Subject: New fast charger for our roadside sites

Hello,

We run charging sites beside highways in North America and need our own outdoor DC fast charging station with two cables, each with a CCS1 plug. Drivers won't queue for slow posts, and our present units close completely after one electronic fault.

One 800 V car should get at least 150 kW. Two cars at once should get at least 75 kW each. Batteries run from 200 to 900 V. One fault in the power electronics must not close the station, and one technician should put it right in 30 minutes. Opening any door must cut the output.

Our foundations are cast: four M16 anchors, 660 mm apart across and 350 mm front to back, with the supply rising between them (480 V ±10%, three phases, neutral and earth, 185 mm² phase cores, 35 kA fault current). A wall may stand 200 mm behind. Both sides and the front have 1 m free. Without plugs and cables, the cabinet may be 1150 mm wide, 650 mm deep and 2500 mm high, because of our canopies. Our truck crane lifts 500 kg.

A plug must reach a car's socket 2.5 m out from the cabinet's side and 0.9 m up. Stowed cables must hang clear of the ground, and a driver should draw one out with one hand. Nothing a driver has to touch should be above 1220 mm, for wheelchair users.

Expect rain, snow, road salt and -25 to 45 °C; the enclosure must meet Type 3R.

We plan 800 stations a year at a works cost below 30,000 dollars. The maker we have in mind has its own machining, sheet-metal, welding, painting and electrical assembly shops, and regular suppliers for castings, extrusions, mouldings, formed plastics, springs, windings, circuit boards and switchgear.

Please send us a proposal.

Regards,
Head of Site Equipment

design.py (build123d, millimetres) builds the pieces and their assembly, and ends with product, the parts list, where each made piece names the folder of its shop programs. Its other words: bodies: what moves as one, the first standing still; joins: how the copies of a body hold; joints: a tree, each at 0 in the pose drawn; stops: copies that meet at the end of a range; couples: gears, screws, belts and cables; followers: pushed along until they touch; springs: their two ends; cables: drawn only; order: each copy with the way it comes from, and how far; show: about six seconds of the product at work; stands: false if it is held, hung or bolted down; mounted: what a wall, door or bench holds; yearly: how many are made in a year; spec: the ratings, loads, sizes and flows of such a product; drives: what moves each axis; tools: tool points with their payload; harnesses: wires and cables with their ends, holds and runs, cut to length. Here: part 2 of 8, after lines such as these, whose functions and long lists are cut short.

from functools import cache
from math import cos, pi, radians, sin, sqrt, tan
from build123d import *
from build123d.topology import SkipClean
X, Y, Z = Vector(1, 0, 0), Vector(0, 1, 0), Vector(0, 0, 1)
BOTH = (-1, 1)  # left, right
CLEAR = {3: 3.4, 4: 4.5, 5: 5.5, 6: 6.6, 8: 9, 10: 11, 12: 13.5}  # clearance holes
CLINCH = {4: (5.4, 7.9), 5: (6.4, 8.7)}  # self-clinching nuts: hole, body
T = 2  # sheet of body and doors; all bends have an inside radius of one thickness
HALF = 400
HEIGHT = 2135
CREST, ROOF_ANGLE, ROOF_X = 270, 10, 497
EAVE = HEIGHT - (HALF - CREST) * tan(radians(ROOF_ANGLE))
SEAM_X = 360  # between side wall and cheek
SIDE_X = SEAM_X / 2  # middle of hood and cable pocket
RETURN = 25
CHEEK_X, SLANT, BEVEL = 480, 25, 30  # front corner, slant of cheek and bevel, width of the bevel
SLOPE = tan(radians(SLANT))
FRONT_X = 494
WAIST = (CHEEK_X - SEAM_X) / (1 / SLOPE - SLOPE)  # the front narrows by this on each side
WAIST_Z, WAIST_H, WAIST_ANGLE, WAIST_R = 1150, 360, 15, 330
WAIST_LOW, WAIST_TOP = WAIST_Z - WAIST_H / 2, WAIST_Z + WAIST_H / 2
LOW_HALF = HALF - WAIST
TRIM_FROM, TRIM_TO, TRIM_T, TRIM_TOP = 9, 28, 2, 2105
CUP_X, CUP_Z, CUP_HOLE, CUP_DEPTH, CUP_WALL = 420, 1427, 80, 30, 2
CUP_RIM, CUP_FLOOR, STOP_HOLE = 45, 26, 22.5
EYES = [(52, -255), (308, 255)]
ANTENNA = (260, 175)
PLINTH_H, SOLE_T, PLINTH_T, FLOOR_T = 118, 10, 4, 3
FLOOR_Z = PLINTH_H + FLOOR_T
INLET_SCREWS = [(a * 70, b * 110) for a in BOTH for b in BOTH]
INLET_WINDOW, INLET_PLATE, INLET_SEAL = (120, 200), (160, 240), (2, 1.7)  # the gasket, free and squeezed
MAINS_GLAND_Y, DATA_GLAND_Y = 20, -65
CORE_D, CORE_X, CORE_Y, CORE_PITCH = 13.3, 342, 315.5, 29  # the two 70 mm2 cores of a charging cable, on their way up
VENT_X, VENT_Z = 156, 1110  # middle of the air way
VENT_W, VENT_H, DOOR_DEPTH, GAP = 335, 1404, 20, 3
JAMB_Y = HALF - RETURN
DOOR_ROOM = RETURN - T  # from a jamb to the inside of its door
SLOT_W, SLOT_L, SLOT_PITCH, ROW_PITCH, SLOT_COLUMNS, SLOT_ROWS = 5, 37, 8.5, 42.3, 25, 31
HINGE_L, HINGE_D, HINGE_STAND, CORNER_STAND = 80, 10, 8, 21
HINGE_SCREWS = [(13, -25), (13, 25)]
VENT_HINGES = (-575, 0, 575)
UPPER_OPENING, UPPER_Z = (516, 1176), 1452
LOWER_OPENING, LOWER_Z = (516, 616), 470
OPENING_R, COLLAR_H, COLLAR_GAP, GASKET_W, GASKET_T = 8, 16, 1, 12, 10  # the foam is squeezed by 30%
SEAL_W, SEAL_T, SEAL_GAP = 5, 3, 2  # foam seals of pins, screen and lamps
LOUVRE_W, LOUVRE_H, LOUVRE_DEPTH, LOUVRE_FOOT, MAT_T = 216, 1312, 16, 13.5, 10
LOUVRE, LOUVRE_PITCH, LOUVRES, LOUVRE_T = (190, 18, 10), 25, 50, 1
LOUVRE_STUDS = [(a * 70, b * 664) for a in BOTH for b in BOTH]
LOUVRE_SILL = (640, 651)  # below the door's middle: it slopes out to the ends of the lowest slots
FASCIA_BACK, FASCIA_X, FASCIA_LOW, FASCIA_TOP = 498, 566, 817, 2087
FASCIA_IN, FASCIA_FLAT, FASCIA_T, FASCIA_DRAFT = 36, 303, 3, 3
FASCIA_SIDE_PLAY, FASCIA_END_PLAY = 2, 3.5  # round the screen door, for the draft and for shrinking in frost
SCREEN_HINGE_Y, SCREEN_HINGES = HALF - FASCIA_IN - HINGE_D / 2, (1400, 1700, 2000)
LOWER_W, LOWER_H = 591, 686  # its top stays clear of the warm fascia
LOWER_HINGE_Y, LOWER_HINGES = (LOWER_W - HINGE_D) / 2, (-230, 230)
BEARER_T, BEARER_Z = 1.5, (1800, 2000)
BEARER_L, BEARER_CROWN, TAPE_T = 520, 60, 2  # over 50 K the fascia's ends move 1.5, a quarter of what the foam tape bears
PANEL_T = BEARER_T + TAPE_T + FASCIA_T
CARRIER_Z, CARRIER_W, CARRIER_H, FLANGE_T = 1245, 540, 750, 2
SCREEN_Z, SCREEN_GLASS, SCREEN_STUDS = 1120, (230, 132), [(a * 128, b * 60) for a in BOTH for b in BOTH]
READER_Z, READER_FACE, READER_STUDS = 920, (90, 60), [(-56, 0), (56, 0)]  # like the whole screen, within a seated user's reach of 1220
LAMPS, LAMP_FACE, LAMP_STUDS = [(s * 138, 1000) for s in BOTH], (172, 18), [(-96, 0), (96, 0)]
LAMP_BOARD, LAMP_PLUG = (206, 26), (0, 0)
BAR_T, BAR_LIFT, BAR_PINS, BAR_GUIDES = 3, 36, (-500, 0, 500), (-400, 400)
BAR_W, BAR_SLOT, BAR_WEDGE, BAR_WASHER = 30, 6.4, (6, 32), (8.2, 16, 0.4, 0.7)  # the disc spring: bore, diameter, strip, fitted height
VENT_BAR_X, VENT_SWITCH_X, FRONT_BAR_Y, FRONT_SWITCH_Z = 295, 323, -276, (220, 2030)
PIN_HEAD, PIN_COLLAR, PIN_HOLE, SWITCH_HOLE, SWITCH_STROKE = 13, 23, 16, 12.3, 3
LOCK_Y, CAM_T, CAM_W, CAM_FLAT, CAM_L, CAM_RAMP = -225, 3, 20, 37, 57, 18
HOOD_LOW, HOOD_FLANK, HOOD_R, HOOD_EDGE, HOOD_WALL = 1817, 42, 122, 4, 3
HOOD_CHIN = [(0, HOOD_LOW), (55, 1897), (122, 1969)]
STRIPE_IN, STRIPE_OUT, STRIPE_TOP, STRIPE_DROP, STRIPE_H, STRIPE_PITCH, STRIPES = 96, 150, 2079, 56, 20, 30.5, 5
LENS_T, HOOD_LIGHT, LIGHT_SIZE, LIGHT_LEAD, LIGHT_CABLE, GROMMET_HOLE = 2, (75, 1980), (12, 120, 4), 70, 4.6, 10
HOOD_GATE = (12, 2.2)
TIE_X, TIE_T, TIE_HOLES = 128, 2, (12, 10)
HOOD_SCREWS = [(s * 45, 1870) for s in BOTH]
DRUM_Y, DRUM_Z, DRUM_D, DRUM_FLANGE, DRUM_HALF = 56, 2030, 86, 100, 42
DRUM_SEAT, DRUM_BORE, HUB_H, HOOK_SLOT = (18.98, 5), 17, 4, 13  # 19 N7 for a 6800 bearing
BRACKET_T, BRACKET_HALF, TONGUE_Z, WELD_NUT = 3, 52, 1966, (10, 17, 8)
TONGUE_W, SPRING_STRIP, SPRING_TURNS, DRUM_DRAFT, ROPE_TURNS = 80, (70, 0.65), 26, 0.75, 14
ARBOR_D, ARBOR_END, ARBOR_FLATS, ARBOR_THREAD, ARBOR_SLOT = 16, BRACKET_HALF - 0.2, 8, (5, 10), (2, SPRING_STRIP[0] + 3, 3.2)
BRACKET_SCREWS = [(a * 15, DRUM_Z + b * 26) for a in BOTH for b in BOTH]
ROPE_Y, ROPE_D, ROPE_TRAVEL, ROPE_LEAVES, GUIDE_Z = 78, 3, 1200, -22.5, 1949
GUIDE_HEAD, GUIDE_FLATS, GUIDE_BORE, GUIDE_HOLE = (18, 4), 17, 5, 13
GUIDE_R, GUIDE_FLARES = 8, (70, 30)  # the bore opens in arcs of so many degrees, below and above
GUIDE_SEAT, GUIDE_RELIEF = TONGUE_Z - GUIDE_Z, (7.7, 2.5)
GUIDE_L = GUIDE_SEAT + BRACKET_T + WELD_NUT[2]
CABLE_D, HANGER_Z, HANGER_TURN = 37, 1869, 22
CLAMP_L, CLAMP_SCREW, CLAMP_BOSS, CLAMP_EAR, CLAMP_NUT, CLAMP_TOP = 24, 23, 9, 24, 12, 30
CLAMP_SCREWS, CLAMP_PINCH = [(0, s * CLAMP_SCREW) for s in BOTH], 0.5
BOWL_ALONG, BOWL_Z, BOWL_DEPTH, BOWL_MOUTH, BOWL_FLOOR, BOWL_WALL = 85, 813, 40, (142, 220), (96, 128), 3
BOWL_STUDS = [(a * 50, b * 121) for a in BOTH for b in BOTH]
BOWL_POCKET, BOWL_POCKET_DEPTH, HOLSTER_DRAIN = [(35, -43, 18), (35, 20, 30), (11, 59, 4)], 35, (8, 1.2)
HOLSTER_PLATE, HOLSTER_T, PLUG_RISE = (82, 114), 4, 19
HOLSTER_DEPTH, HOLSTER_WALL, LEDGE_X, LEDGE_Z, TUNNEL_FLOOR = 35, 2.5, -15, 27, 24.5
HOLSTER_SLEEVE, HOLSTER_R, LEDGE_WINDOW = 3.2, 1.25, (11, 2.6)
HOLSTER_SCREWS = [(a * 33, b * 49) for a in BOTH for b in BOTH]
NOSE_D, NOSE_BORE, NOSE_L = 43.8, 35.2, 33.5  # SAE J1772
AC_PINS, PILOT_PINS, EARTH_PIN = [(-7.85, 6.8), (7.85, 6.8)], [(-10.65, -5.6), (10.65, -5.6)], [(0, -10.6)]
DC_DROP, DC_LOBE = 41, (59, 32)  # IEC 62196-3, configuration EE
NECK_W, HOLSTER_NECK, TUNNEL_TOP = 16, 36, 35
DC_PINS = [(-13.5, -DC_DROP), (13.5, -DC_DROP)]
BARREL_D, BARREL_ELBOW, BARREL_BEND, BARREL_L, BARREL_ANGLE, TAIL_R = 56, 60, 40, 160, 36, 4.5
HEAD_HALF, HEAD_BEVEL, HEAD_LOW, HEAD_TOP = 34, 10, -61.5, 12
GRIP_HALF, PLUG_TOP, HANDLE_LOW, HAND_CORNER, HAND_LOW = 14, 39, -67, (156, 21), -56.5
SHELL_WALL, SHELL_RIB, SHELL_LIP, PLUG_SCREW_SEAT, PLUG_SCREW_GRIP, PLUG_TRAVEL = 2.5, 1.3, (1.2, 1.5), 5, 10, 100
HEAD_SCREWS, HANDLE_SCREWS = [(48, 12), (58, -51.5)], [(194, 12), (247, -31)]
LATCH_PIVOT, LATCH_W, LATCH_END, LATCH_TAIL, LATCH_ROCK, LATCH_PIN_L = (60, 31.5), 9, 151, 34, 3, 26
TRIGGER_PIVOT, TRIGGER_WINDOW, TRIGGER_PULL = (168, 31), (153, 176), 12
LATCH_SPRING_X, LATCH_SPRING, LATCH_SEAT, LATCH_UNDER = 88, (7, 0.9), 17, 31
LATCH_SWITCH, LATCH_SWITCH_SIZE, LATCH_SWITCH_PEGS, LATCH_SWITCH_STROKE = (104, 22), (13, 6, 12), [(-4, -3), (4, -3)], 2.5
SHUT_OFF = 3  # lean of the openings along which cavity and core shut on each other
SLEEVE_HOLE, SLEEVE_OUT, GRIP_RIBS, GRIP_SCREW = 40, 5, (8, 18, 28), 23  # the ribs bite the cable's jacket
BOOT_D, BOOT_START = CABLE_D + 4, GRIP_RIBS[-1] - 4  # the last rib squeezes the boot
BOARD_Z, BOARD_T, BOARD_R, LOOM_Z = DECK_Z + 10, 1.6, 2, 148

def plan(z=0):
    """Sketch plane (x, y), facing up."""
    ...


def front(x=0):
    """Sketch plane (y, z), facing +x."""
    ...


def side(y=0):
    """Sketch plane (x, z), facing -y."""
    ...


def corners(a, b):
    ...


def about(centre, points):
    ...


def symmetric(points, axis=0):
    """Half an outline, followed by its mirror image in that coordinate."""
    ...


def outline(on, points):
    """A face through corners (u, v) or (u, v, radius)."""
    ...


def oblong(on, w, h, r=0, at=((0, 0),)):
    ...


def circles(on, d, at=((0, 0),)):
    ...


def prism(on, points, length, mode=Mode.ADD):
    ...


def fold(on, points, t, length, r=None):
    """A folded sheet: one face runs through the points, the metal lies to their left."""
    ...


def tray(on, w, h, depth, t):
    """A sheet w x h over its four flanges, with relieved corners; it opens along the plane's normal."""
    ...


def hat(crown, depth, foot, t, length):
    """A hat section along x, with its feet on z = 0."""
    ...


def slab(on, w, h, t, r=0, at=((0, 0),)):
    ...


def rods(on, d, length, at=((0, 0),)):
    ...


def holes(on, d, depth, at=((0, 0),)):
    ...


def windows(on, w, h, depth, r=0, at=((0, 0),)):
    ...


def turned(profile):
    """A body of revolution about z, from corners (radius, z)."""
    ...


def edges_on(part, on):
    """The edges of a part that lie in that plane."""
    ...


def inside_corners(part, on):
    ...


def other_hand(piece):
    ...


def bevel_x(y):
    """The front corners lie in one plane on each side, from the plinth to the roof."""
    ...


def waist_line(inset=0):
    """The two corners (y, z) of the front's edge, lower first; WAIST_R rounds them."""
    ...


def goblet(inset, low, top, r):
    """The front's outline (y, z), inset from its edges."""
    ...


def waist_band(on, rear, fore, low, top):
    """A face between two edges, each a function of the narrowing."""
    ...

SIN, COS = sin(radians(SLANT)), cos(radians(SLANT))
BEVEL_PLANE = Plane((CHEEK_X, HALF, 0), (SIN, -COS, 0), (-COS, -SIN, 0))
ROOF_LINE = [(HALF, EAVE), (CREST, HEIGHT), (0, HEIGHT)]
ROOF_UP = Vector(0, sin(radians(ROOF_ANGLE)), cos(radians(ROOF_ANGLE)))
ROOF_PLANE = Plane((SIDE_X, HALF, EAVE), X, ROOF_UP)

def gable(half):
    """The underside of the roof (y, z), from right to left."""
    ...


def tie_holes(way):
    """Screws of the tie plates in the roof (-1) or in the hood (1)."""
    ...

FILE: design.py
@cache
def make_right_waist_return():
    with BuildPart() as part:
        fold(front(FRONT_X - T), [(HALF - BEVEL, WAIST_TOP), *waist_line(BEVEL)[::-1], (LOW_HALF - BEVEL, WAIST_LOW)], T, 40, WAIST_R - T / 2)
        edges = waist_band(side(), lambda d: CHEEK_X, lambda d: bevel_x(HALF - BEVEL + T - d) - 2.3, WAIST_LOW, WAIST_TOP - 70)
        extrude(edges, HALF, dir=Y, mode=Mode.INTERSECT)
    return part.part


def make_left_waist_return():
    return other_hand(make_right_waist_return())


def make_waist_gusset():
    with BuildPart() as part:
        extrude(waist_band(plan(), lambda d: 0.5, lambda d: d / SIN - 0.1, WAIST_LOW, WAIST_TOP - 28), T, dir=Z)
        split(bisect_by=front(WAIST / SIN - 0.8), keep=Keep.BOTTOM)
    return part.part


def make_waist_bevel():
    with BuildPart() as part:
        extrude(waist_band(plan(), lambda d: d / COS + 1.4, lambda d: (d + BEVEL - 1) / COS, WAIST_LOW, WAIST_TOP), T, dir=Z)
    return part.part


def make_edge_trim():
    with BuildPart() as part:
        extrude(waist_band(plan(), lambda d: (d + TRIM_FROM) / COS, lambda d: (d + TRIM_TO) / COS, FLOOR_Z, TRIM_TOP), TRIM_T, dir=Z)
    return part.part


def make_front_frame():
    upper = BEVEL + T * SIN
    with BuildPart() as part:
        prism(front(), symmetric([(LOW_HALF - BEVEL, FLOOR_Z), (*waist_line(BEVEL)[0], WAIST_R), (*waist_line(upper)[1], WAIST_R), *gable(HALF - upper)[:2]]), T)
        windows(front(), *UPPER_OPENING, T, OPENING_R, [(0, UPPER_Z)])
        windows(front(), *LOWER_OPENING, T, OPENING_R, [(0, LOWER_Z)])
        holes(front(), CLINCH[5][0], T, [(SCREEN_HINGE_Y - u, z + v) for z in SCREEN_HINGES for u, v in HINGE_SCREWS])
        holes(front(), CLEAR[5], T, [(LOWER_HINGE_Y - u, LOWER_Z + z + v) for z in LOWER_HINGES for u, v in HINGE_SCREWS])
        holes(front(), PIN_HOLE, T, [(FRONT_BAR_Y, UPPER_Z + z) for z in BAR_PINS])
        holes(front(), CLINCH[5][0], T, [(FRONT_BAR_Y, UPPER_Z + z) for z in BAR_GUIDES])
        holes(front(), SWITCH_HOLE, T, [(FRONT_BAR_Y, z) for z in FRONT_SWITCH_Z])
    return part.part


def make_rear_roof():
    with BuildPart() as part:
        fold(front(), ROOF_LINE, T, SEAM_X)
        holes(ROOF_PLANE, 4, -T, tie_holes(-1))
        mirror(about=Plane.XZ)
        holes(plan(HEIGHT), 12.5, -T, [*EYES, ANTENNA])
    return part.part


def make_front_roof():
    with BuildPart() as part:
        fold(front(SEAM_X), ROOF_LINE, T, ROOF_X - SEAM_X)
        split(bisect_by=BEVEL_PLANE.offset(FRONT_X - ROOF_X))
        mirror(about=Plane.XZ)
    return part.part


def make_gland_plate():
    with BuildPart() as part:
        slab(plan(), *INLET_PLATE, FLOOR_T, 5)
        holes(plan(), CLEAR[5], FLOOR_T, INLET_SCREWS)
        holes(plan(), 75.3, FLOOR_T, [(0, MAINS_GLAND_Y)])  # gland hole M75
        holes(plan(), 20.3, FLOOR_T, [(0, DATA_GLAND_Y)])  # gland hole M20
    return part.part


def make_inlet_gasket():
    t = INLET_SEAL[0]
    with BuildPart() as part:
        slab(plan(), *INLET_PLATE, t, 5)
        windows(plan(), *INLET_WINDOW, t, 10)
        holes(plan(), CLEAR[5], t, INLET_SCREWS)
    return part.part


def make_cup(hole=0):
    """The round recess in each upper cheek; the right one has the 22 mm hole of IEC 60947-5-1."""
    seat, floor = CUP_HOLE / 2 - 0.4, -CUP_DEPTH - CUP_WALL
    with BuildPart() as part:
        turned([(0, floor), (CUP_FLOOR + 1.4, floor, 3.5), (seat, 0, 0.6), (CUP_RIM, 0), (CUP_RIM - 0.1, CUP_WALL, 0.6), (seat - 1.4, CUP_WALL, 2.6), (CUP_FLOOR, -CUP_DEPTH, 1.5), (0, -CUP_DEPTH)])
        if hole:
            holes(plan(), hole, floor)
    return part.part


# Doors

def make_vent_door():
    """Alike at both ends, so that one piece serves both sides. Every second column is staggered, and ends in half slots."""
    half_slot = SLOT_L - ROW_PITCH / 2
    whole, half = [], []
    for column in range(SLOT_COLUMNS):
        x, rows = VENT_X + (column - (SLOT_COLUMNS - 1) / 2) * SLOT_PITCH, SLOT_ROWS - column % 2
        whole += [Pos(x, 0, (row - (rows - 1) / 2) * ROW_PITCH) for row in range(rows)]
        half += [Pos(x, 0, s * (rows + 0.5) * ROW_PITCH / 2) for s in BOTH if column % 2]
    punch, half_punch = (extrude(oblong(side(HALF + 1), SLOT_W, length, SLOT_W / 2), T + 2).solid() for length in (SLOT_L, half_slot))
    with BuildPart() as part:
        tray(Plane((VENT_W / 2, HALF, 0), X, -Y), VENT_W, VENT_H, DOOR_DEPTH, T)
        windows(front(), HINGE_D + 3, HINGE_L + 2, T, at=[(JAMB_Y + HINGE_STAND, z) for z in VENT_HINGES])
        holes(side(HALF), 4, T, about((VENT_X, 0), LOUVRE_STUDS))  # flush studs under the paint
        with SkipClean():
            add([at * punch for at in whole] + [at * half_punch for at in half], mode=Mode.SUBTRACT, clean=False)
    return part.part


def make_gasket(w, h, weep=0):
    with BuildPart() as part:
        slab(plan(), w + T + GASKET_W, h + T + GASKET_W, GASKET_T, OPENING_R + (T + GASKET_W) / 2)
        windows(plan(), w + T - GASKET_W, h + T - GASKET_W, GASKET_T, OPENING_R + (T - GASKET_W) / 2)
        if weep:
            windows(plan(), weep, 2 * GASKET_W, GASKET_T, at=[(0, h / 2)])
    return part.part


def louvre_form():
    length, width, height = LOUVRE
    with BuildPart() as part:
        prism(front(-length / 2), [(-width / 2, 0), (width / 2, 0), (-width / 2, height)], length)
        prism(side(width / 2), symmetric([(length / 2, 0), (length / 2 - height, height)]), width, Mode.INTERSECT)
    return part.part


def make_louvre_panel():
    """Sheds the rain that passes the slots: z points at the door, the louvres open downward, and the sill leads the water back out."""
    t, end, form, (root, lip) = LOUVRE_T, LOUVRE_H / 2, louvre_form(), LOUVRE_SILL
    foot, start = LOUVRE_DEPTH - t, root - 2.5 * t
    with BuildPart() as part:
        fold(side(end - 2.5 * t), symmetric([(-LOUVRE_W / 2, LOUVRE_DEPTH), (-LOUVRE_W / 2, 0)]), t, end - 2.5 * t + start)
        fold(front(2.5 * t - LOUVRE_W / 2), [(-end - LOUVRE_FOOT, foot), (-lip, foot), (-root, 0), (end, 0), (end, foot), (end + LOUVRE_FOOT, foot)], t, LOUVRE_W - 5 * t)
        holes(plan(), CLEAR[4], LOUVRE_DEPTH, LOUVRE_STUDS)
        for z, mode in ((t, Mode.ADD), (0, Mode.SUBTRACT)):
            with Locations((0, 0, z)), GridLocations(0, LOUVRE_PITCH, 1, LOUVRES):
                add(form, mode=mode)
    return part.part


def make_filter_mat():
    with BuildPart() as part:
        slab(plan(), LOUVRE_W - 4, LOUVRE_H - 2, -MAT_T)
    return part.part


def make_filter_guard():
    t, end = LOUVRE_T, LOUVRE_H / 2 + 1.3
    back, foot = -MAT_T - t, LOUVRE_DEPTH - 2 * t
    with BuildPart() as part:
        fold(side(end - 2.5 * t), symmetric([(-LOUVRE_W / 2, -0.5), (-LOUVRE_W / 2, back)]), t, 2 * end - 5 * t)
        fold(front(2.5 * t - LOUVRE_W / 2), symmetric([(-LOUVRE_H / 2 - LOUVRE_FOOT, foot), (-end, foot), (-end, back)]), t, LOUVRE_W - 5 * t)
        holes(plan(), CLEAR[4], LOUVRE_DEPTH, LOUVRE_STUDS)
        windows(plan(back), LOUVRE[0], 200, t, 6, [(0, (k - 2.5) * 214) for k in range(6)])
    return part.part


def make_lower_door():
    """x across the cabinet, y up, z = 0 on the front frame."""
    with BuildPart() as part:
        tray(Plane((0, 0, RETURN), X, -Z), LOWER_W, LOWER_H, DOOR_DEPTH, T)
        windows(plan(), HINGE_D + 3, HINGE_L + 2, RETURN, at=[(LOWER_HINGE_Y, z) for z in LOWER_HINGES])
        holes(plan(), 22.5, RETURN, [(LOCK_Y, 0)])
    return part.part


def make_screen_door():
    inset = FASCIA_IN + FASCIA_T + FASCIA_SIDE_PLAY
    low, top, face = FASCIA_LOW + FASCIA_T + FASCIA_END_PLAY, FASCIA_TOP - FASCIA_T - FASCIA_END_PLAY, FRONT_X + RETURN
    rim = face - DOOR_DEPTH + 2
    with BuildPart() as part:
        prism(front(face - T), goblet(inset + 2.5 * T, low + 2.5 * T, top - 2.5 * T, 12), T)
        for half, start, end in ((LOW_HALF - inset, low + 25, WAIST_LOW), (HALF - inset, WAIST_TOP, top - 25)):
            fold(plan(start), symmetric([(rim, -half), (face, -half)], axis=1), T, end - start)
        fold(side(LOW_HALF - inset - 25), [(rim, low), (face, low), (face, low + 20)], T, 2 * (LOW_HALF - inset - 25))
        fold(side(HALF - inset - 25), [(face, top - 20), (face, top), (rim, top)], T, 2 * (HALF - inset - 25))
        windows(side(HALF), 2 * RETURN, HINGE_L + 2, inset + 2.5 * T, at=[(face, z) for z in SCREEN_HINGES])
        windows(front(face), 30, 12, -T, 6, [(SCREEN_HINGE_Y - u + 9, z + v) for z in SCREEN_HINGES for u, v in HINGE_SCREWS])  # for the driver
        windows(front(face), 492, CARRIER_H - 20, -T, 10, [(0, CARRIER_Z)])
    return part.part


def fascia_form(wall, back=FASCIA_BACK):
    """It follows the waist of the front, and its wide upper part is bevelled like the cheeks."""
    face, flat = FASCIA_X - wall, FASCIA_FLAT - wall * tan(radians(SLANT / 2))
    insets = [(x, wall + (x - FASCIA_BACK) * tan(radians(FASCIA_DRAFT))) for x in (back, FASCIA_X + 1)]
    with BuildPart() as part:
        loft([outline(front(x), goblet(FASCIA_IN + d, FASCIA_LOW + d, FASCIA_TOP - d, 20 - d)) for x, d in insets], ruled=True)
        section = [(back - 1, HALF), (face - (HALF - flat) * SLOPE, HALF), (face, flat, 20 - wall)]
        prism(plan(FASCIA_LOW - 5), symmetric(section, axis=1), FASCIA_TOP - FASCIA_LOW + 10, Mode.INTERSECT)
        shown = [edge for top in part.faces() if top.normal_at().X > COS / 2 for edge in top.edges()]
        fillet([edge for edge in shown if shown.count(edge) == 1], 7 - wall)
    return part.part


FASCIA_WINDOWS = [(SCREEN_GLASS[0] + 1, SCREEN_GLASS[1] + 1, 3.5, [(0, SCREEN_Z)]), (LAMP_FACE[0] + 1, LAMP_FACE[1] + 1, 9, LAMPS)]
FASCIA_NOTCHES = (2 * HINGE_STAND + HINGE_D + 3, HINGE_L + 4, 3.5, [(FRONT_X, z) for z in SCREEN_HINGES])


def make_fascia():
    with BuildPart() as part:
        add(fascia_form(0))
        add(fascia_form(FASCIA_T), mode=Mode.SUBTRACT)
        for w, h, r, at in FASCIA_WINDOWS:
            windows(front(FASCIA_X), w, h, -FASCIA_T, r, at)
        w, h, r, at = FASCIA_NOTCHES
        windows(side(HALF), w, h, 50, r, at)
    return part.part


BEARER_H = FASCIA_X - FASCIA_T - TAPE_T - FRONT_X - RETURN
CARRIER_STUDS = about((0, SCREEN_Z), SCREEN_STUDS) + about((0, READER_Z), READER_STUDS) + [p for at in LAMPS for p in about(at, LAMP_STUDS)]
CARRIER_WINDOWS = [*FASCIA_WINDOWS, (READER_FACE[0] + 1, READER_FACE[1] + 1, 2, [(0, READER_Z)])]


def make_fascia_bearer():
    with BuildPart() as part:
        hat(BEARER_CROWN, BEARER_H, 18, BEARER_T, BEARER_L)
    return part.part


def make_bearer_tape():
    with BuildPart() as part:
        slab(plan(), BEARER_L - 20, BEARER_CROWN - 20, TAPE_T, 3)
    return part.part


def make_carrier_tape():
    """Holds the fascia, and keeps water that runs behind it from the carrier's windows."""
    with BuildPart() as part:
        slab(plan(), CARRIER_W - 50, CARRIER_H - 8, TAPE_T, 10)
        for w, h, r, at in CARRIER_WINDOWS:
            windows(plan(), w, h, TAPE_T, r, about((0, -CARRIER_Z), at))
    return part.part


def make_screen_carrier():
    with BuildPart() as part:
        hat(CARRIER_H, BEARER_H, 18, BEARER_T, CARRIER_W)
        for w, h, r, at in CARRIER_WINDOWS:
            windows(plan(), w, h, BEARER_H, r, about((0, -CARRIER_Z), at))
        holes(plan(), 4, BEARER_H, about((0, -CARRIER_Z), CARRIER_STUDS))
    return part.part


def make_carrier_end():
    """Shuts an end of the screen carrier against water that runs behind the fascia."""
    half = CARRIER_H / 2 - BEARER_T - 0.1
    with BuildPart() as part:
        prism(plan(), symmetric([(half, 0), (half, BEARER_H - BEARER_T, BEARER_T + 0.5)]), BEARER_T)
    return part.part


def make_window_gasket(w, h, r):
    with BuildPart() as part:
        slab(plan(), w + 2 * SEAL_W, h + 2 * SEAL_W, SEAL_T, r + SEAL_W)
        windows(plan(), w, h, SEAL_T, r)
    return part.part


def panel_flange(h, studs):
    """Behind the carrier, whose inside is z = 0; the pads round its studs set the gasket's squeeze."""
    extrude(oblong(plan(-SEAL_GAP - FLANGE_T), 2 * studs[-1][0] + 14, h, 3), FLANGE_T, taper=1)
    extrude(circles(plan(-SEAL_GAP), 8, studs), SEAL_GAP, taper=1)
    extrude(circles(plan(), CLEAR[4] + 0.2, studs), SEAL_GAP + FLANGE_T, dir=-Z, taper=1, mode=Mode.SUBTRACT)


def lens_trough(wall, mode=Mode.ADD):
    (w, h), depth = (size - 2 * wall for size in LAMP_FACE), SEAL_GAP + FLANGE_T
    extrude(oblong(plan(-depth), w, h, h / 2), depth + PANEL_T - wall, taper=1.5, mode=mode)


def make_lamp_lens():
    """A trough over the LEDs, flush with the fascia."""
    with BuildPart() as part:
        panel_flange(LAMP_FACE[1] + 2 * SEAL_W + 4, LAMP_STUDS)
        lens_trough(0)
        lens_trough(FLANGE_T, Mode.SUBTRACT)
        for wall in (0, FLANGE_T):
            fillet(edges_on(part, plan(PANEL_T - wall)), 0.8 if wall else 1.5)
        fillet(inside_corners(part, plan(-SEAL_GAP)), 0.5)
    return part.part


def make_status_lamp():
    with BuildPart() as part:
        slab(plan(), *LAMP_BOARD, BOARD_T, BOARD_R)
        holes(plan(), 4.3, BOARD_T, LAMP_STUDS)
    return part.part


def lock_pin_profile():
    """Stem, collar, the seal's shoulder, neck and head, from the door outward: (radius, z). The bar's slot bears on the cone under the head."""
    seat, rim, r, neck = DOOR_ROOM - SEAL_GAP, PIN_COLLAR / 2, PIN_HEAD / 2, 3
    cone = DOOR_ROOM + T + BAR_T - (BAR_SLOT / 2 - neck)
    head = cone + r - neck
    return [(5, 0), (5, seat - 2), (rim, seat - 2), (rim, seat), (r, seat), (r, DOOR_ROOM + 1), (neck, DOOR_ROOM + 1), (neck, cone), (r, head), (r, head + 1.5), (neck + 1, head + 4)]


def make_lock_pin():
    """Stands on the inside of a door; its head passes the jamb and a keyhole of the lock bar."""
    profile = lock_pin_profile()
    with BuildPart() as part:
        turned([(0, 0), *profile, (0, profile[-1][1])])
    return part.part

def make_pin_seal():
    with BuildPart() as part:
        rods(plan(), PIN_COLLAR, SEAL_T)
        holes(plan(), PIN_HEAD - 0.5, SEAL_T)
    return part.part


def lock_strip(line):
    """Three-point lock on the inside of a jamb. Lifted, it frees the pins; pushed down, its wedge slots draw them in by 3.3 in 24, onto the gasket."""
    start, end = BAR_WEDGE
    with BuildPart() as part:
        fold(front(-BAR_W / 2), line, BAR_T, BAR_W)
        windows(plan(), BAR_SLOT, BAR_LIFT + 8, BAR_T, BAR_SLOT / 2, [(0, z - BAR_LIFT / 2) for z in BAR_PINS])
        for z in BAR_PINS:
            prism(plan(), symmetric([(BAR_SLOT / 2, z - start), (PIN_HEAD / 2 + 0.3, z - end)]), BAR_T, Mode.SUBTRACT)
        holes(plan(), PIN_HOLE, BAR_T, [(0, z - BAR_LIFT) for z in BAR_PINS])
        windows(plan(), 8.3, BAR_LIFT + 8, BAR_T, 4.15, [(0, z - BAR_LIFT / 2) for z in BAR_GUIDES])
    return part.part


def make_lock_bar():
    """Of the screen door: its handle hangs just inside the lower door."""
    return lock_strip([(-720, 45), (-720, 0), (BAR_PINS[-1] + 15, 0)])


def make_side_lock_bar():
    """Of a vent door: its handle stands at eye level behind the screen door, away from mains terminals and DC cores."""
    top = BAR_PINS[-1] + 45
    return lock_strip([(BAR_PINS[0] - BAR_LIFT - 20, 0), (top, 0), (top, 60)])


def make_lock_cam():
    """Its bent tip passes behind the frame first, and draws the door onto its gasket."""
    rise = (CAM_L - CAM_FLAT) * tan(radians(CAM_RAMP))
    with BuildPart() as part:
        fold(side(CAM_W / 2), [(-CAM_L, rise), (-CAM_FLAT, 0), (CAM_W / 2, 0)], CAM_T, CAM_W)
        fillet(part.edges().filter_by(GeomType.LINE).filter_by(lambda edge: abs(edge.length - CAM_T) < 0.01), CAM_W / 2 - 1)
        windows(plan(), 8.1, 8.1, CAM_T)
    return part.part


# Hood and cable retractor

HOOD_TOP = Plane((0, 0, EAVE), X, ROOF_UP)
FLANK_COS, FLANK_SIN = cos(radians(HOOD_FLANK)), sin(radians(HOOD_FLANK))
FLANK_PLANE = Plane((-SIDE_X, 0, 0), (FLANK_COS, FLANK_SIN, 0), (FLANK_SIN, -FLANK_COS, 0))  # faces inward


def hood_niche(wall):
    """The arched recess under the hood's nose, grown by wall."""
    def arch(y, grow):
        return outline(side(y), symmetric([(176 + 1.3 * grow, 1805), (95 + 0.7 * grow, 1903 + 0.7 * grow, 400 + grow), (0, 1983 + 1.3 * grow, 88 + grow)]))

    with BuildPart() as part:
        loft([arch(-5, wall - 3), arch(130, wall + 0.5)], ruled=True)
        prism(front(-200), [(6 - wall, 1790), (140, 1790), (140, 1975), (70 - 1.1 * wall, 1975), (10 - wall, 1860, 150 + wall)], 400, Mode.INTERSECT)
        back = [edge for face in part.faces() if face.normal_at().Y < -0.5 for edge in face.edges()]
        fillet([edge for edge in back if edge.geom_type != GeomType.LINE], 1.5 + wall)
    return part.part


def hood_form(wall):
    """A rounded wedge in plan; its top continues the roof, and its chin sweeps back to the wall."""
    half = SIDE_X - wall / FLANK_SIN
    chin = Edge.make_three_point_arc(*[(0, y, z) for y, z in HOOD_CHIN])
    with BuildPart() as part:
        prism(plan(HOOD_LOW - 1), [(-half, 0), (half, 0), (0, half * FLANK_SIN / FLANK_COS, HOOD_R - wall)], HEIGHT - HOOD_LOW)
        split(bisect_by=HOOD_TOP.offset(-wall), keep=Keep.BOTTOM)
        holes(front(-200), 2 * (chin.radius + wall), 400, [(chin.arc_center.Y, chin.arc_center.Z)])
        fillet([edge for edge in part.edges().filter_by(Axis.Z, reverse=True) if edge.center().Y > 1], HOOD_EDGE - wall)
        add(hood_niche(wall), mode=Mode.SUBTRACT)
    return part.part


def hood_room():
    with BuildPart() as bosses:
        extrude(circles(side(), 7.6, HOOD_SCREWS), 40, dir=Y, taper=-0.6)
        extrude(circles(side(), 3.5, HOOD_SCREWS), 40, dir=Y, taper=0.6, mode=Mode.SUBTRACT)
    with BuildPart() as part:
        add(hood_form(HOOD_WALL))
        chin = part.faces().filter_by(GeomType.CYLINDER).sort_by(SortBy.RADIUS)[-1]
        fillet(chin.inner_wires()[0].edges(), HOOD_WALL / 2)  # behind the niche's rim
        add(bosses.part, mode=Mode.SUBTRACT)
    return part.part


def hood_moulding():
    with BuildPart() as part:
        add(hood_form(0))
        slab(plan(EAVE), *HOOD_GATE, -1, at=[(0, HOOD_GATE[1] / 2)])  # a level land, on which the gate is trimmed
        add(hood_room(), mode=Mode.SUBTRACT)
        for s in BOTH:
            for top in (STRIPE_TOP - k * STRIPE_PITCH for k in range(STRIPES)):
                stripe = [(s * STRIPE_IN, top), (s * STRIPE_IN, top - STRIPE_H), (s * STRIPE_OUT, top - STRIPE_DROP - STRIPE_H), (s * STRIPE_OUT, top - STRIPE_DROP)]
                prism(side(80), [(*p, 1.5) for p in stripe], 65, Mode.SUBTRACT)
    return part.part


def make_hood():
    with BuildPart() as part:
        add(hood_moulding())
        holes(HOOD_TOP, CLEAR[4], -HOOD_WALL, tie_holes(1))
        holes(plan(GUIDE_Z), GUIDE_HOLE, GUIDE_SEAT, [(0, ROPE_Y)])
    return part.part


def make_hood_lens():
    margin, fall = 4, STRIPE_DROP / (STRIPE_OUT - STRIPE_IN)
    ends = [((SIDE_X - u) / FLANK_COS - 2, STRIPE_TOP + margin - (u - STRIPE_IN) * fall) for u in (STRIPE_IN - margin, STRIPE_OUT + margin)]
    height = (STRIPES - 1) * STRIPE_PITCH + STRIPE_H + 2 * margin
    with BuildPart() as part:
        prism(plan(), [(u, z, 2) for u, z in ends] + [(u, z - height, 2) for u, z in ends[::-1]], LENS_T)
    return part.part


def make_tie_plate():
    with BuildPart() as part:
        slab(plan(), 40, 34, TIE_T, 3)
        holes(plan(), CLEAR[4], TIE_T, corners(*TIE_HOLES))
    return part.part


def make_drum_bracket():
    with BuildPart() as part:
        fold(plan(DRUM_Z - 35), symmetric([(-BRACKET_HALF, DRUM_Y + 14), (-BRACKET_HALF, 0)]), BRACKET_T, 70)
        fold(front(-TONGUE_W / 2), [(0, DRUM_Z), (0, TONGUE_Z), (ROPE_Y + 15, TONGUE_Z)], BRACKET_T, TONGUE_W)
        windows(front(-BRACKET_HALF), 30, ARBOR_FLATS + 0.2, 2 * BRACKET_HALF, at=[(DRUM_Y + 10, DRUM_Z)])  # for the arbor's flats
        holes(side(), 5, -BRACKET_T, BRACKET_SCREWS)
        holes(plan(TONGUE_Z), WELD_NUT[0] + 0.3, BRACKET_T, [(0, ROPE_Y)])
    return part.part


def arbor_profile():
    """From one end to the middle: the seat of a 6800 bearing, its shoulder, and the spring's core."""
    seat, shoulder = 5.003, DRUM_HALF - 1  # 10 k6
    return [(seat - 0.5, ARBOR_END), (seat, ARBOR_END - 0.5), (seat, shoulder), (6.3, shoulder), (6.3, shoulder - 2), (ARBOR_D / 2, shoulder - 3), (ARBOR_D / 2, 0)]


def make_drum_arbor():
    width, length, depth = ARBOR_SLOT
    with BuildPart() as part:
        turned(symmetric([(0, ARBOR_END), *arbor_profile()[:-1]], axis=1))
        for s in BOTH:
            windows(plan(s * BRACKET_HALF), 12, 4, -s * BRACKET_T, at=[(0, v * (ARBOR_FLATS / 2 + 2)) for v in BOTH])
            holes(plan(s * ARBOR_END), ARBOR_THREAD[0], -s * ARBOR_THREAD[1])
        windows(front(ARBOR_D / 2), width, length, -depth, width / 2)  # takes the spring's inner hook
    return part.part


def drum_flange(bored):
    """A flange with its hub, from the rim inward: (radius, z). As moulded, the bearing's seat has stock, and the gate's skin closes it."""
    (seat, depth), inside, top = DRUM_SEAT, DRUM_HALF - 3, DRUM_HALF + HUB_H
    r, bore = (seat / 2, DRUM_BORE / 2) if bored else (seat / 2 - 0.5, 0)
    return [(DRUM_FLANGE / 2, inside), (DRUM_FLANGE / 2, DRUM_HALF), (12.7, DRUM_HALF, 1), (12.5, top), (r if bored else r + 0.1, top), (r, top - depth) if bored else (r, top - depth, 0.8), (bore, top - depth), (bore, inside)]


def make_rope_drum(bored=True):
    r, inside = DRUM_D / 2, DRUM_HALF - 3
    with BuildPart() as part:
        turned([*drum_flange(bored), (r - 3 - DRUM_DRAFT, inside, 1), (r - 3, -inside, 0.7), (r - DRUM_DRAFT, -inside), (r, inside, 0.8)])
        extrude(oblong(plan(-inside), 8, HOOK_SLOT, at=[(r - 2, 1.65 - HOOK_SLOT / 2)]), 2 * inside - 2, taper=0.5, mode=Mode.SUBTRACT)  # takes the spring's outer hook
        holes(plan(inside), ROPE_D + 0.4, 3, [(-r - 2.7, 0)])  # the rope's knotted end, behind ten turns that stay on
    return part.part


def make_drum_lid(bored=True):
    r, inside = DRUM_D / 2, DRUM_HALF - 3
    with BuildPart() as part:
        turned([*drum_flange(bored), (r - 5, inside, 1), (r - 5, inside - 2), (r - 3.2, inside - 2), (r - 3.1, inside, 0.6)])
        mirror(about=Plane.XY, mode=Mode.REPLACE)
    return part.part


def make_power_spring():
    """Hooked into arbor and drum; 0.5 N m a turn. Wound 9 turns, it pulls 101 N against the 87 N of cable and hanger,
    and 149 N at full travel (1350 MPa). At 14.9 turns it lies solid on the arbor, and stops the drum.
    It runs outward clockwise, the way the drum turns when the rope is drawn, so that paying out winds it.
    """
    (width, t), inner, outer, turns = SPRING_STRIP, 8.6, DRUM_D / 2 - 4.3, SPRING_TURNS
    step = (outer - inner) / (2 * turns)
    with BuildPart() as part:
        with BuildSketch(plan(-width / 2)):
            with BuildLine():
                for face in (-t / 2, t / 2):
                    for k in range(2 * turns):
                        s, r = (-1) ** k, inner + k * step + face
                        ThreePointArc((s * r, 0), (-s * step / 2, -s * (r + step / 2)), (-s * (r + step), 0))
                for r in (inner, outer):
                    Line((r - t / 2, 0), (r + t / 2, 0))
            make_face()
            with Locations((inner - 1.8, 0), (outer + 1.7, 0)):
                Rectangle(3.8, 2)
        extrude(amount=width, dir=Z)
    return part.part


def guide_profile():
    """From the tip of the M10 stem to the head: (radius, z)."""
    r, (head, high) = WELD_NUT[0] / 2, GUIDE_HEAD
    return [(r - 1, GUIDE_L), (r, GUIDE_L - 1), (r, GUIDE_SEAT), (r + 1.25, GUIDE_SEAT), (r + 1.25, high), (head / 2, high), (head / 2, 0)]


def guide_flare(angle):
    """The mouth's radius, and the depth at which that arc meets the bore."""
    return GUIDE_BORE / 2 + GUIDE_R * (1 - cos(radians(angle))), GUIDE_R * sin(radians(angle))


def make_rope_guide():
    """A polished fairlead for the braided rope."""
    r, ((low_mouth, low), (top_mouth, top)) = GUIDE_BORE / 2, map(guide_flare, GUIDE_FLARES)
    relief = make_ring(GUIDE_RELIEF[0], GUIDE_HOLE, GUIDE_RELIEF[1])
    with BuildPart() as part:
        with BuildSketch(Plane.XZ):
            with BuildLine():
                Polyline((top_mouth, GUIDE_L), *guide_profile(), (low_mouth, 0))
                Line((r, low), (r, GUIDE_L - top))
                TangentArc((r, low), (low_mouth, 0), tangent=(0, -1))
                TangentArc((r, GUIDE_L - top), (top_mouth, GUIDE_L), tangent=(0, 1))
            make_face()
        revolve(axis=Axis.Z)
        with Locations((0, 0, GUIDE_SEAT)):
            add(relief, mode=Mode.SUBTRACT)
        windows(plan(), 4, *GUIDE_HEAD, at=[(s * (GUIDE_FLATS / 2 + 2), 0) for s in BOTH])
    return part.part


def clamp_draft():
    prism(side(40), symmetric([(CLAMP_L / 2, 0), (CLAMP_L / 2 - 0.6, 35)]), 80, Mode.INTERSECT)


def make_hanger_half(upper):
    """Half of the clamp round the cable, which runs along x; z points away from the split."""
    ear, saddle, rib = CLAMP_EAR if upper else CLAMP_NUT, CABLE_D / 2 + 2.6, CABLE_D / 2 + 7.5
    with BuildPart() as part:
        rods(front(-CLAMP_L / 2), 2 * rib, CLAMP_L)
        extrude(oblong(plan(), CLAMP_L - 6, 2 * CABLE_D), CABLE_D, taper=-1, mode=Mode.SUBTRACT)  # leaves a rib at each end
        rods(front(-CLAMP_L / 2), 2 * saddle, CLAMP_L)
        split(bisect_by=Plane.XY)
        fillet(part.edges().filter_by(lambda edge: abs(edge.center().Z - saddle) < 0.1), 1)
        extrude(circles(plan(), CLAMP_BOSS, CLAMP_SCREWS), ear, taper=1)
        if upper:
            turned([(0, 0), (6.8, 0), (6.8, saddle - 1.5), (5.8, saddle + 0.3, 2), (5.65, CLAMP_TOP), (0, CLAMP_TOP)])
        clamp_draft()
        holes(front(-CLAMP_L / 2), CABLE_D - CLAMP_PINCH, CLAMP_L)
        extrude(circles(plan(ear), 4.3, CLAMP_SCREWS), ear, dir=-Z, taper=-0.75, mode=Mode.SUBTRACT)
        if upper:
            holes(plan(), 6, CLAMP_TOP)
    return part.part


EYE_H = 21  # of the rope end, over the clamp
BUFFER_H = GUIDE_Z - HANGER_Z - CLAMP_TOP - EYE_H


def make_rope_buffer():
    ribs = [(7 + 2 * (k % 2), BUFFER_H * k / 8) for k in range(8)] + [(9, BUFFER_H)]
    with BuildPart() as part:
        turned([(3.4, 0), *ribs, (2, BUFFER_H), (2, 20), (3.4, 20)])
    return part.part


# Holster and CCS1 plug

def bowl_form(wall):
    """The hollow of the bowl, grown by wall; z = 0 on the outside of the cheek."""
    with BuildPart() as part:
        loft([oblong(plan(-BOWL_DEPTH - wall), BOWL_FLOOR[0] + 1.1 * wall, BOWL_FLOOR[1] + 0.7 * wall, 7 + wall / 2),
              oblong(plan(-T), BOWL_MOUTH[0] + 2.3 * wall, BOWL_MOUTH[1] + 3.1 * wall, 12 + wall)], ruled=True)
    return part.part


def ccs_outline(on, grow):
    """The J1772 nose over the DC lobe, grown all round."""
    with BuildSketch(on) as sketch:
        Circle(NOSE_D / 2 + grow)
        with Locations((0, -DC_DROP)):
            SlotOverall(DC_LOBE[0] + 2 * grow, DC_LOBE[1] + 2 * grow)
        with Locations((0, -DC_DROP / 2)):
            Rectangle(NECK_W + 2 * grow, 20)
    return sketch.sketch


def ccs_drafted(on, grow, length, mode=Mode.ADD, draft=0.75, neck=NECK_W):
    for lobe in (circles(on, NOSE_D + 2 * grow), oblong(on, DC_LOBE[0] + 2 * grow, DC_LOBE[1] + 2 * grow, DC_DROP, [(0, -DC_DROP)]),
                 oblong(on, neck + 2 * grow, 20, at=[(0, -DC_DROP / 2)])):
        extrude(lobe, length, taper=draft, mode=mode)


def bowl_pocket(wall, mode=Mode.ADD):
    """Shuts the cabinet behind the holster; its draft drains it outward."""
    extrude(grown(plan(-BOWL_DEPTH), symmetric(BOWL_POCKET), wall), BOWL_POCKET_DEPTH + wall, dir=-Z, taper=1, mode=mode)


def make_holster_bowl():
    with BuildPart() as part:
        add(bowl_form(BOWL_WALL))
        slab(plan(-T), BOWL_MOUTH[0] + 10, BOWL_MOUTH[1] + 38, -BOWL_WALL, 6)
        bowl_pocket(BOWL_WALL)
        fillet(inside_corners(part, plan(-T - BOWL_WALL)), BOWL_WALL / 2)
        add(bowl_form(0), mode=Mode.SUBTRACT)
        bowl_pocket(0, Mode.SUBTRACT)
        for wall in (0, BOWL_WALL):
            fillet(edges_on(part, plan(-BOWL_DEPTH - BOWL_POCKET_DEPTH - wall)), 1.2 + wall)
            fillet(inside_corners(part, plan(-BOWL_DEPTH - wall)), 1 if wall else 3)
        holes(plan(-BOWL_DEPTH), CLEAR[4], -BOWL_WALL, HOLSTER_SCREWS)
        holes(plan(-T), CLEAR[4], -BOWL_WALL, BOWL_STUDS)
    return part.part


HOLSTER_FACE = Plane((0, 0, 0), -Y, -X)


def ledge_window():
    """The opening through the holster's back that leaves the catching face of the ledge; the mould shuts off along its top."""
    (w, h), length = LEDGE_WINDOW, HOLSTER_DEPTH + LEDGE_X + 4
    with BuildPart() as part:
        extrude(oblong(HOLSTER_FACE.offset(-LEDGE_X), w, 3 * h, HOLSTER_R, [(0, TUNNEL_FLOOR + 1.5 * h)]), length, taper=-0.75)
        split(bisect_by=Plane((LEDGE_X, 0, TUNNEL_FLOOR + h)).rotated((0, SHUT_OFF, 0)), keep=Keep.BOTTOM)
    return part.part


def make_holster():
    """A dummy CCS1 inlet with the ledge for the plug's latch; SAE J1772 gives its depth."""
    face, sleeve = HOLSTER_FACE, HOLSTER_DEPTH + HOLSTER_WALL - HOLSTER_T
    with BuildPart() as tunnel:
        floor = [(0, TUNNEL_FLOOR), (-5, TUNNEL_FLOOR + 0.1), (LEDGE_X + 2, LEDGE_Z), (-HOLSTER_DEPTH, LEDGE_Z + 0.3)]
        prism(side(LATCH_W), [*floor, (-HOLSTER_DEPTH, TUNNEL_TOP + 0.2), (0, TUNNEL_TOP + 0.7)], 2 * LATCH_W)
        extrude(oblong(face, LATCH_W + 2.2, 30, at=[(0, LEDGE_Z)]), HOLSTER_DEPTH, taper=0.75, mode=Mode.INTERSECT)
        fillet(tunnel.edges().filter_by(lambda edge: edge.center().Z > LEDGE_Z + 1 and edge.center().X < -1), HOLSTER_R)
    with BuildPart() as part:
        slab(face, 2 * HOLSTER_PLATE[0], 2 * HOLSTER_PLATE[1], HOLSTER_T)
        ccs_drafted(face.offset(HOLSTER_T), HOLSTER_SLEEVE, sleeve, neck=HOLSTER_NECK)
        extrude(oblong(face.offset(HOLSTER_T), LATCH_W + 7.4, 20, 3 * HOLSTER_R, [(0, TUNNEL_TOP - 7.1)]), sleeve, taper=0.75)
        fillet(part.edges().filter_by(Plane.YZ, reverse=True).filter_by(lambda edge: edge.is_interior), HOLSTER_WALL)
        fillet(inside_corners(part, face.offset(HOLSTER_T)), 1)
        fillet(edges_on(part, face.offset(HOLSTER_T + sleeve)), 2.5)
        extrude(oblong(face, *HOLSTER_PLATE, 5, [(0, -PLUG_RISE)]), HOLSTER_T + sleeve, taper=1, mode=Mode.INTERSECT)
        ccs_drafted(face, 0.8, HOLSTER_DEPTH, Mode.SUBTRACT, neck=HOLSTER_NECK)
        fillet(edges_on(part, face.offset(HOLSTER_DEPTH)), 1)
        add([tunnel.part, ledge_window()], mode=Mode.SUBTRACT)
        windows(face.offset(HOLSTER_T), HOLSTER_DRAIN[0], 29, -HOLSTER_DRAIN[1], at=[(0, -PLUG_RISE - HOLSTER_PLATE[1] / 2)])  # drains the bowl's pocket
        holes(front(), CLEAR[4], -HOLSTER_T, about((0, -PLUG_RISE), HOLSTER_SCREWS))
    return part.part


def on_barrel(back, up):
    """(x, z) of a point so far back from the plug's tail, and above the cable's axis."""
    at = Vector(BARREL_L - back, up).rotate(Axis.Z, -BARREL_ANGLE)
    return BARREL_ELBOW + at.X, at.Y


def turned_about(centre, angle, *points):
    """Points (u, v) from a centre, turned round it."""
    return about(centre, [tuple(Vector(p).rotate(Axis.Z, angle))[:2] for p in points])


PLUG_TAIL = Plane(Pos(BARREL_ELBOW, 0, 0) * Rot(0, BARREL_ANGLE, 0) * front(BARREL_L).location)
GRIP_SCREWS = [on_barrel(GRIP_RIBS[1], s * GRIP_SCREW) for s in BOTH]  # they draw the middle rib shut round the cable
PLUG_SCREWS = HEAD_SCREWS + HANDLE_SCREWS + GRIP_SCREWS


def grown(on, points, amount):
    with BuildSketch(on) as sketch:
        add(outline(Plane.XY, points))
        if amount:
            offset(amount=amount, kind=Kind.INTERSECTION)
    return sketch.sketch


def plug_barrel(wall):
    with BuildSketch(front(-5)) as section:
        Circle(BARREL_D / 2 - wall)
        split(bisect_by=Plane.YZ, keep=Keep.BOTTOM)
    with BuildLine(Plane.XZ) as path:
        FilletPolyline((-5, 0), (BARREL_ELBOW, 0), on_barrel(-5, 0), radius=BARREL_BEND)
    with BuildPart() as part:
        sweep(section.sketch, path.wire())
        split(bisect_by=shell_end(PLUG_TAIL.origin, -PLUG_TAIL.z_dir, wall))
        fillet(part.faces().sort_by(Axis.X)[-1].edges().filter_by(GeomType.LINE, reverse=True), TAIL_R - wall)
    return part.part


def plug_head(wall):
    """The bevelled box round the DC contacts."""
    profile = [(-20, HEAD_LOW, 14), (90, HEAD_LOW, 14), (98, -19, 14), (55, HEAD_TOP, 30), (-20, HEAD_TOP, 14)]
    with BuildPart() as part:
        extrude(grown(side(), profile, -wall), HEAD_HALF - wall, taper=1)
        chamfer(part.faces().sort_by(Axis.Y)[0].edges(), HEAD_BEVEL - 0.6 * wall)
        fillet([edge for edge in part.edges().filter_by(Plane.XZ) if edge.center().Y < -1], 4 - wall)
    return part.part


def plug_handle(wall):
    """The ridge that holds the latch, and the loop for the hand."""
    loop = [(-20, 0, 8), (BARREL_ELBOW, 0, 8), (150, HANDLE_LOW, 8), (246, HANDLE_LOW, 26), (269, -23, 30), (182, PLUG_TOP, 25), (-20, PLUG_TOP, 8)]
    hand = [(*on_barrel(126, 30.5), 10), (*on_barrel(64, 30.5), 10), (*on_barrel(57, 33.5), 10), (196, HAND_LOW, 14), (228, HAND_LOW, 16),
            (*turned_about(HAND_CORNER, -BARREL_ANGLE, (99, 0))[0], 12), (*HAND_CORNER, 14), (121, HAND_CORNER[1], 14)]
    with BuildPart() as part:
        extrude(grown(side(), loop, -wall), GRIP_HALF - wall, taper=1.5)
        extrude(grown(side(-GRIP_HALF), hand, wall + 0.4), GRIP_HALF, dir=Y, taper=1.5, mode=Mode.SUBTRACT)
        fillet(part.faces().sort_by(Axis.Y)[0].outer_wire().edges(), 5.5 - wall)
        fillet(part.faces().sort_by(Axis.Y)[0].inner_wires()[0].edges(), 3.5 - wall)
    return part.part


def shell_end(at, inward, wall):
    """The drafted plane of the shell's nose or tail."""
    return Plane(at + inward * (0.1 + 0.8 * wall), z_dir=inward + Y * tan(radians(0.7)))


@cache
def plug_form(wall):
    """The half on -y of barrel, head and handle, less wall."""
    with BuildPart() as part:
        add([plug_barrel(wall), plug_head(wall), plug_handle(wall)])
        split(bisect_by=shell_end(Vector(), X, wall))
    return part.part


def shell_rim(play):
    """The inner half of the wall, where the shells meet."""
    outer, inner = (plug_form(wall).faces().sort_by(Axis.Y)[-1] for wall in (SHELL_WALL - SHELL_LIP[0] - play, SHELL_WALL + 2 * play))
    return outer - inner


def latch_slot():
    """For latch and trigger; the ends of the trigger's window are its stops."""
    fore, rear = TRIGGER_WINDOW
    return outline(side(), [(-1, 25), (fore, 25), (fore, 3), (rear, 3), (rear, PLUG_TOP + 4), (-1, PLUG_TOP + 4)])


def nose_opening():
    """For the insert; the flats of its DC lobe lean."""
    reach = RETAINER_BACK + 3
    with BuildPart() as part:
        extrude(ccs_outline(front(), 0.1), reach, both=True)
        extrude(oblong(side(-DC_PINS[1][0] - 0.5), 2 * reach, DC_LOBE[1] + 0.25, at=[(0, -DC_DROP)]), DC_PINS[1][0] + 2.5, dir=Y, taper=-SHUT_OFF)
    return part.part


def plug_drain():
    with BuildPart() as part:
        rods(Plane(PLUG_TAIL.from_local_coords((0, 4 - BARREL_D / 2, -GRIP_RIBS[-1] - 4)), z_dir=-PLUG_TAIL.y_dir), 4, 5)
    return part.part


def plug_shell(boss, draft, lip):
    """What both shells have: bosses, pivots, seats for spring and switch, cable grip, drain, and the openings; one has a lip and the other its rebate."""
    tail, (_, wide, _), pivots = PLUG_TAIL, LATCH_SWITCH_SIZE, [LATCH_PIVOT, TRIGGER_PIVOT]
    along = Plane(tail.origin, tail.z_dir, -Y)
    with BuildPart() as inside:
        extrude(circles(side(), boss, HANDLE_SCREWS + GRIP_SCREWS), HEAD_HALF, taper=-draft)
        extrude(circles(side(), 8, HEAD_SCREWS), HEAD_HALF, taper=-1.2)
        extrude(circles(side(), 7, pivots), GRIP_HALF, taper=-0.6)
        extrude(oblong(side(), 11, SHELL_RIB, at=[(LATCH_SPRING_X, LATCH_SEAT - SHELL_RIB / 2 - 0.05)]), GRIP_HALF, taper=-0.5)
        extrude(oblong(side(), SHELL_RIB, 4, at=[(LATCH_SPRING_X + s * 4.5, LATCH_SEAT + 1) for s in BOTH]), GRIP_HALF, taper=-0.5)
        extrude(oblong(side(-LATCH_SPRING[0] / 2 - 0.3), SHELL_RIB, 4, at=[(LATCH_SPRING_X, LATCH_SEAT + 1)]), GRIP_HALF, taper=-0.5)
        extrude(circles(side(-wide / 2), 2.8, about(LATCH_SWITCH, LATCH_SWITCH_PEGS)), GRIP_HALF, taper=-0.5)
        rods(side(), 2, wide / 2, about(LATCH_SWITCH, LATCH_SWITCH_PEGS))
        extrude(oblong(along, SHELL_RIB, BARREL_D + 30, at=[(-back, 0) for back in GRIP_RIBS]), HEAD_HALF, taper=-0.5)
        extrude(oblong(side(), SHELL_RIB, 110, at=[(RETAINER_BACK + 1, -10)]), HEAD_HALF, taper=-0.5)  # traps insert and retainer
    with BuildPart() as room:
        add(plug_form(SHELL_WALL))
        add(inside.part, mode=Mode.SUBTRACT)
    with BuildPart() as part:
        add(plug_form(0))
        extrude(circles(side(), 5, turned_about(HAND_CORNER, -BARREL_ANGLE, *[(35 + 9 * k, 1.7) for k in range(6)])), 10, taper=4)  # finger grip
        add(room.part, mode=Mode.SUBTRACT)
        if lip:
            extrude(shell_rim(0), SHELL_LIP[1], dir=Y)
        else:
            extrude(shell_rim(0.1), SHELL_LIP[1] + 0.2, dir=-Y, mode=Mode.SUBTRACT)
        extrude(latch_slot(), LATCH_W / 2 + 0.3, both=True, mode=Mode.SUBTRACT)
        add(nose_opening(), mode=Mode.SUBTRACT)
        holes(tail.offset(1), SLEEVE_HOLE, -SHELL_WALL - 2)
        holes(tail, CABLE_D - 1, -GRIP_RIBS[-1] - 2)
        holes(tail.offset(-BOOT_START), BOOT_D - 0.8, -6)
        add(plug_drain(), mode=Mode.SUBTRACT)
        holes(side(), 3.97, GRIP_HALF, pivots)
    return part.part


def make_plug_body():
    with BuildPart() as part:
        add(plug_shell(5.6, 0.6, lip=True))
        extrude(circles(side(), 2.4, HEAD_SCREWS + GRIP_SCREWS), PLUG_SCREW_GRIP, taper=0.5, mode=Mode.SUBTRACT)
        extrude(circles(side(), 2.4, HANDLE_SCREWS), GRIP_HALF - 2, taper=0.5, mode=Mode.SUBTRACT)
        extrude(circles(side(-PLUG_SCREW_GRIP - 2), 5.6, HEAD_SCREWS), HEAD_HALF, taper=-1, mode=Mode.SUBTRACT)  # cores out the long bosses
    return part.part


def make_plug_cover():
    with BuildPart() as part:
        add(other_hand(plug_shell(8.4, 1.2, lip=False)))
        holes(side(), 3.2, -PLUG_SCREW_SEAT, PLUG_SCREWS)
        extrude(circles(side(PLUG_SCREW_SEAT), 5.9, PLUG_SCREWS), HEAD_HALF, dir=Y, taper=-0.75, mode=Mode.SUBTRACT)
    return part.part


def make_cable_sleeve():
    """Seals the cable into the plug's tail, and eases its bend."""
    bore, neck, back = CABLE_D / 2 - 0.25, SLEEVE_HOLE / 2 + 0.3, -SHELL_WALL - 0.1
    with BuildPart() as part:
        turned([(bore, back - 3.5), (neck + 0.9, back - 3.5), (neck + 0.9, back), (neck, back), (neck, 0), (neck + 2, 0), (neck, SLEEVE_OUT, 1), (bore, SLEEVE_OUT)])
    return part.part


CONTACTS = {  # places, the car's pin, the wire's bore, socket (diameter, length), seat, crimp barrel (diameter, length)
    "DC": (DC_PINS, 8, 11.5, (12.5, 22), 15, (14.5, 26)),
    "Earth": (EARTH_PIN, 2.8, 5.5, (5, 27), 6.8, (6.6, 15)),
    "Pilot": (PILOT_PINS, 1.5, 1.5, (3.4, 15), 4.6, (2.6, 8))}
CROWNS = {  # contact springs: seat, length, strip, free waist, lamellae. The pin spreads them with 45, 8 and 7 N in all
    "DC": (9.2, 18, 0.25, 7.6, 16), "Earth": (3.6, 12, 0.15, 2.55, 8), "Pilot": (2.2, 8, 0.12, 1.3, 6)}
CORES = {"DC": (CORE_D, [(-8, -4), (8, -4)]), "Earth": (7.3, [(0, 10)]), "Pilot": (2.4, [(-6, 14), (6, 14)]), "Sensor": (3, [(-9, 9), (9, 9)])}  # where they leave the jacket
INSERT_BACK, RETAINER_BACK, RETAINER_RIM, RETAINER_WALL, POTTING_TOP = 5.5, 8, 38, 2.3, 36
SENSOR_X, SENSOR_LEAD, JACKET_END = 11.5, (0, 10), 44
CONTACT_TIP, PIN_PLAY, CONTACT_COLLAR = 3 - NOSE_L, 0.3, 1.6
INSERT_GATE, GATE_BOSS = (0, -DC_DROP / 2), 5.2
DC_BARRIER, BARRIER_H, BARRIER_PLAY = (2, 22), 2.3, 0.3  # a rib in a slot of the retainer's floor lengthens the creepage between the DC collars
COLLAR_X = INSERT_BACK - CONTACT_COLLAR - 0.1
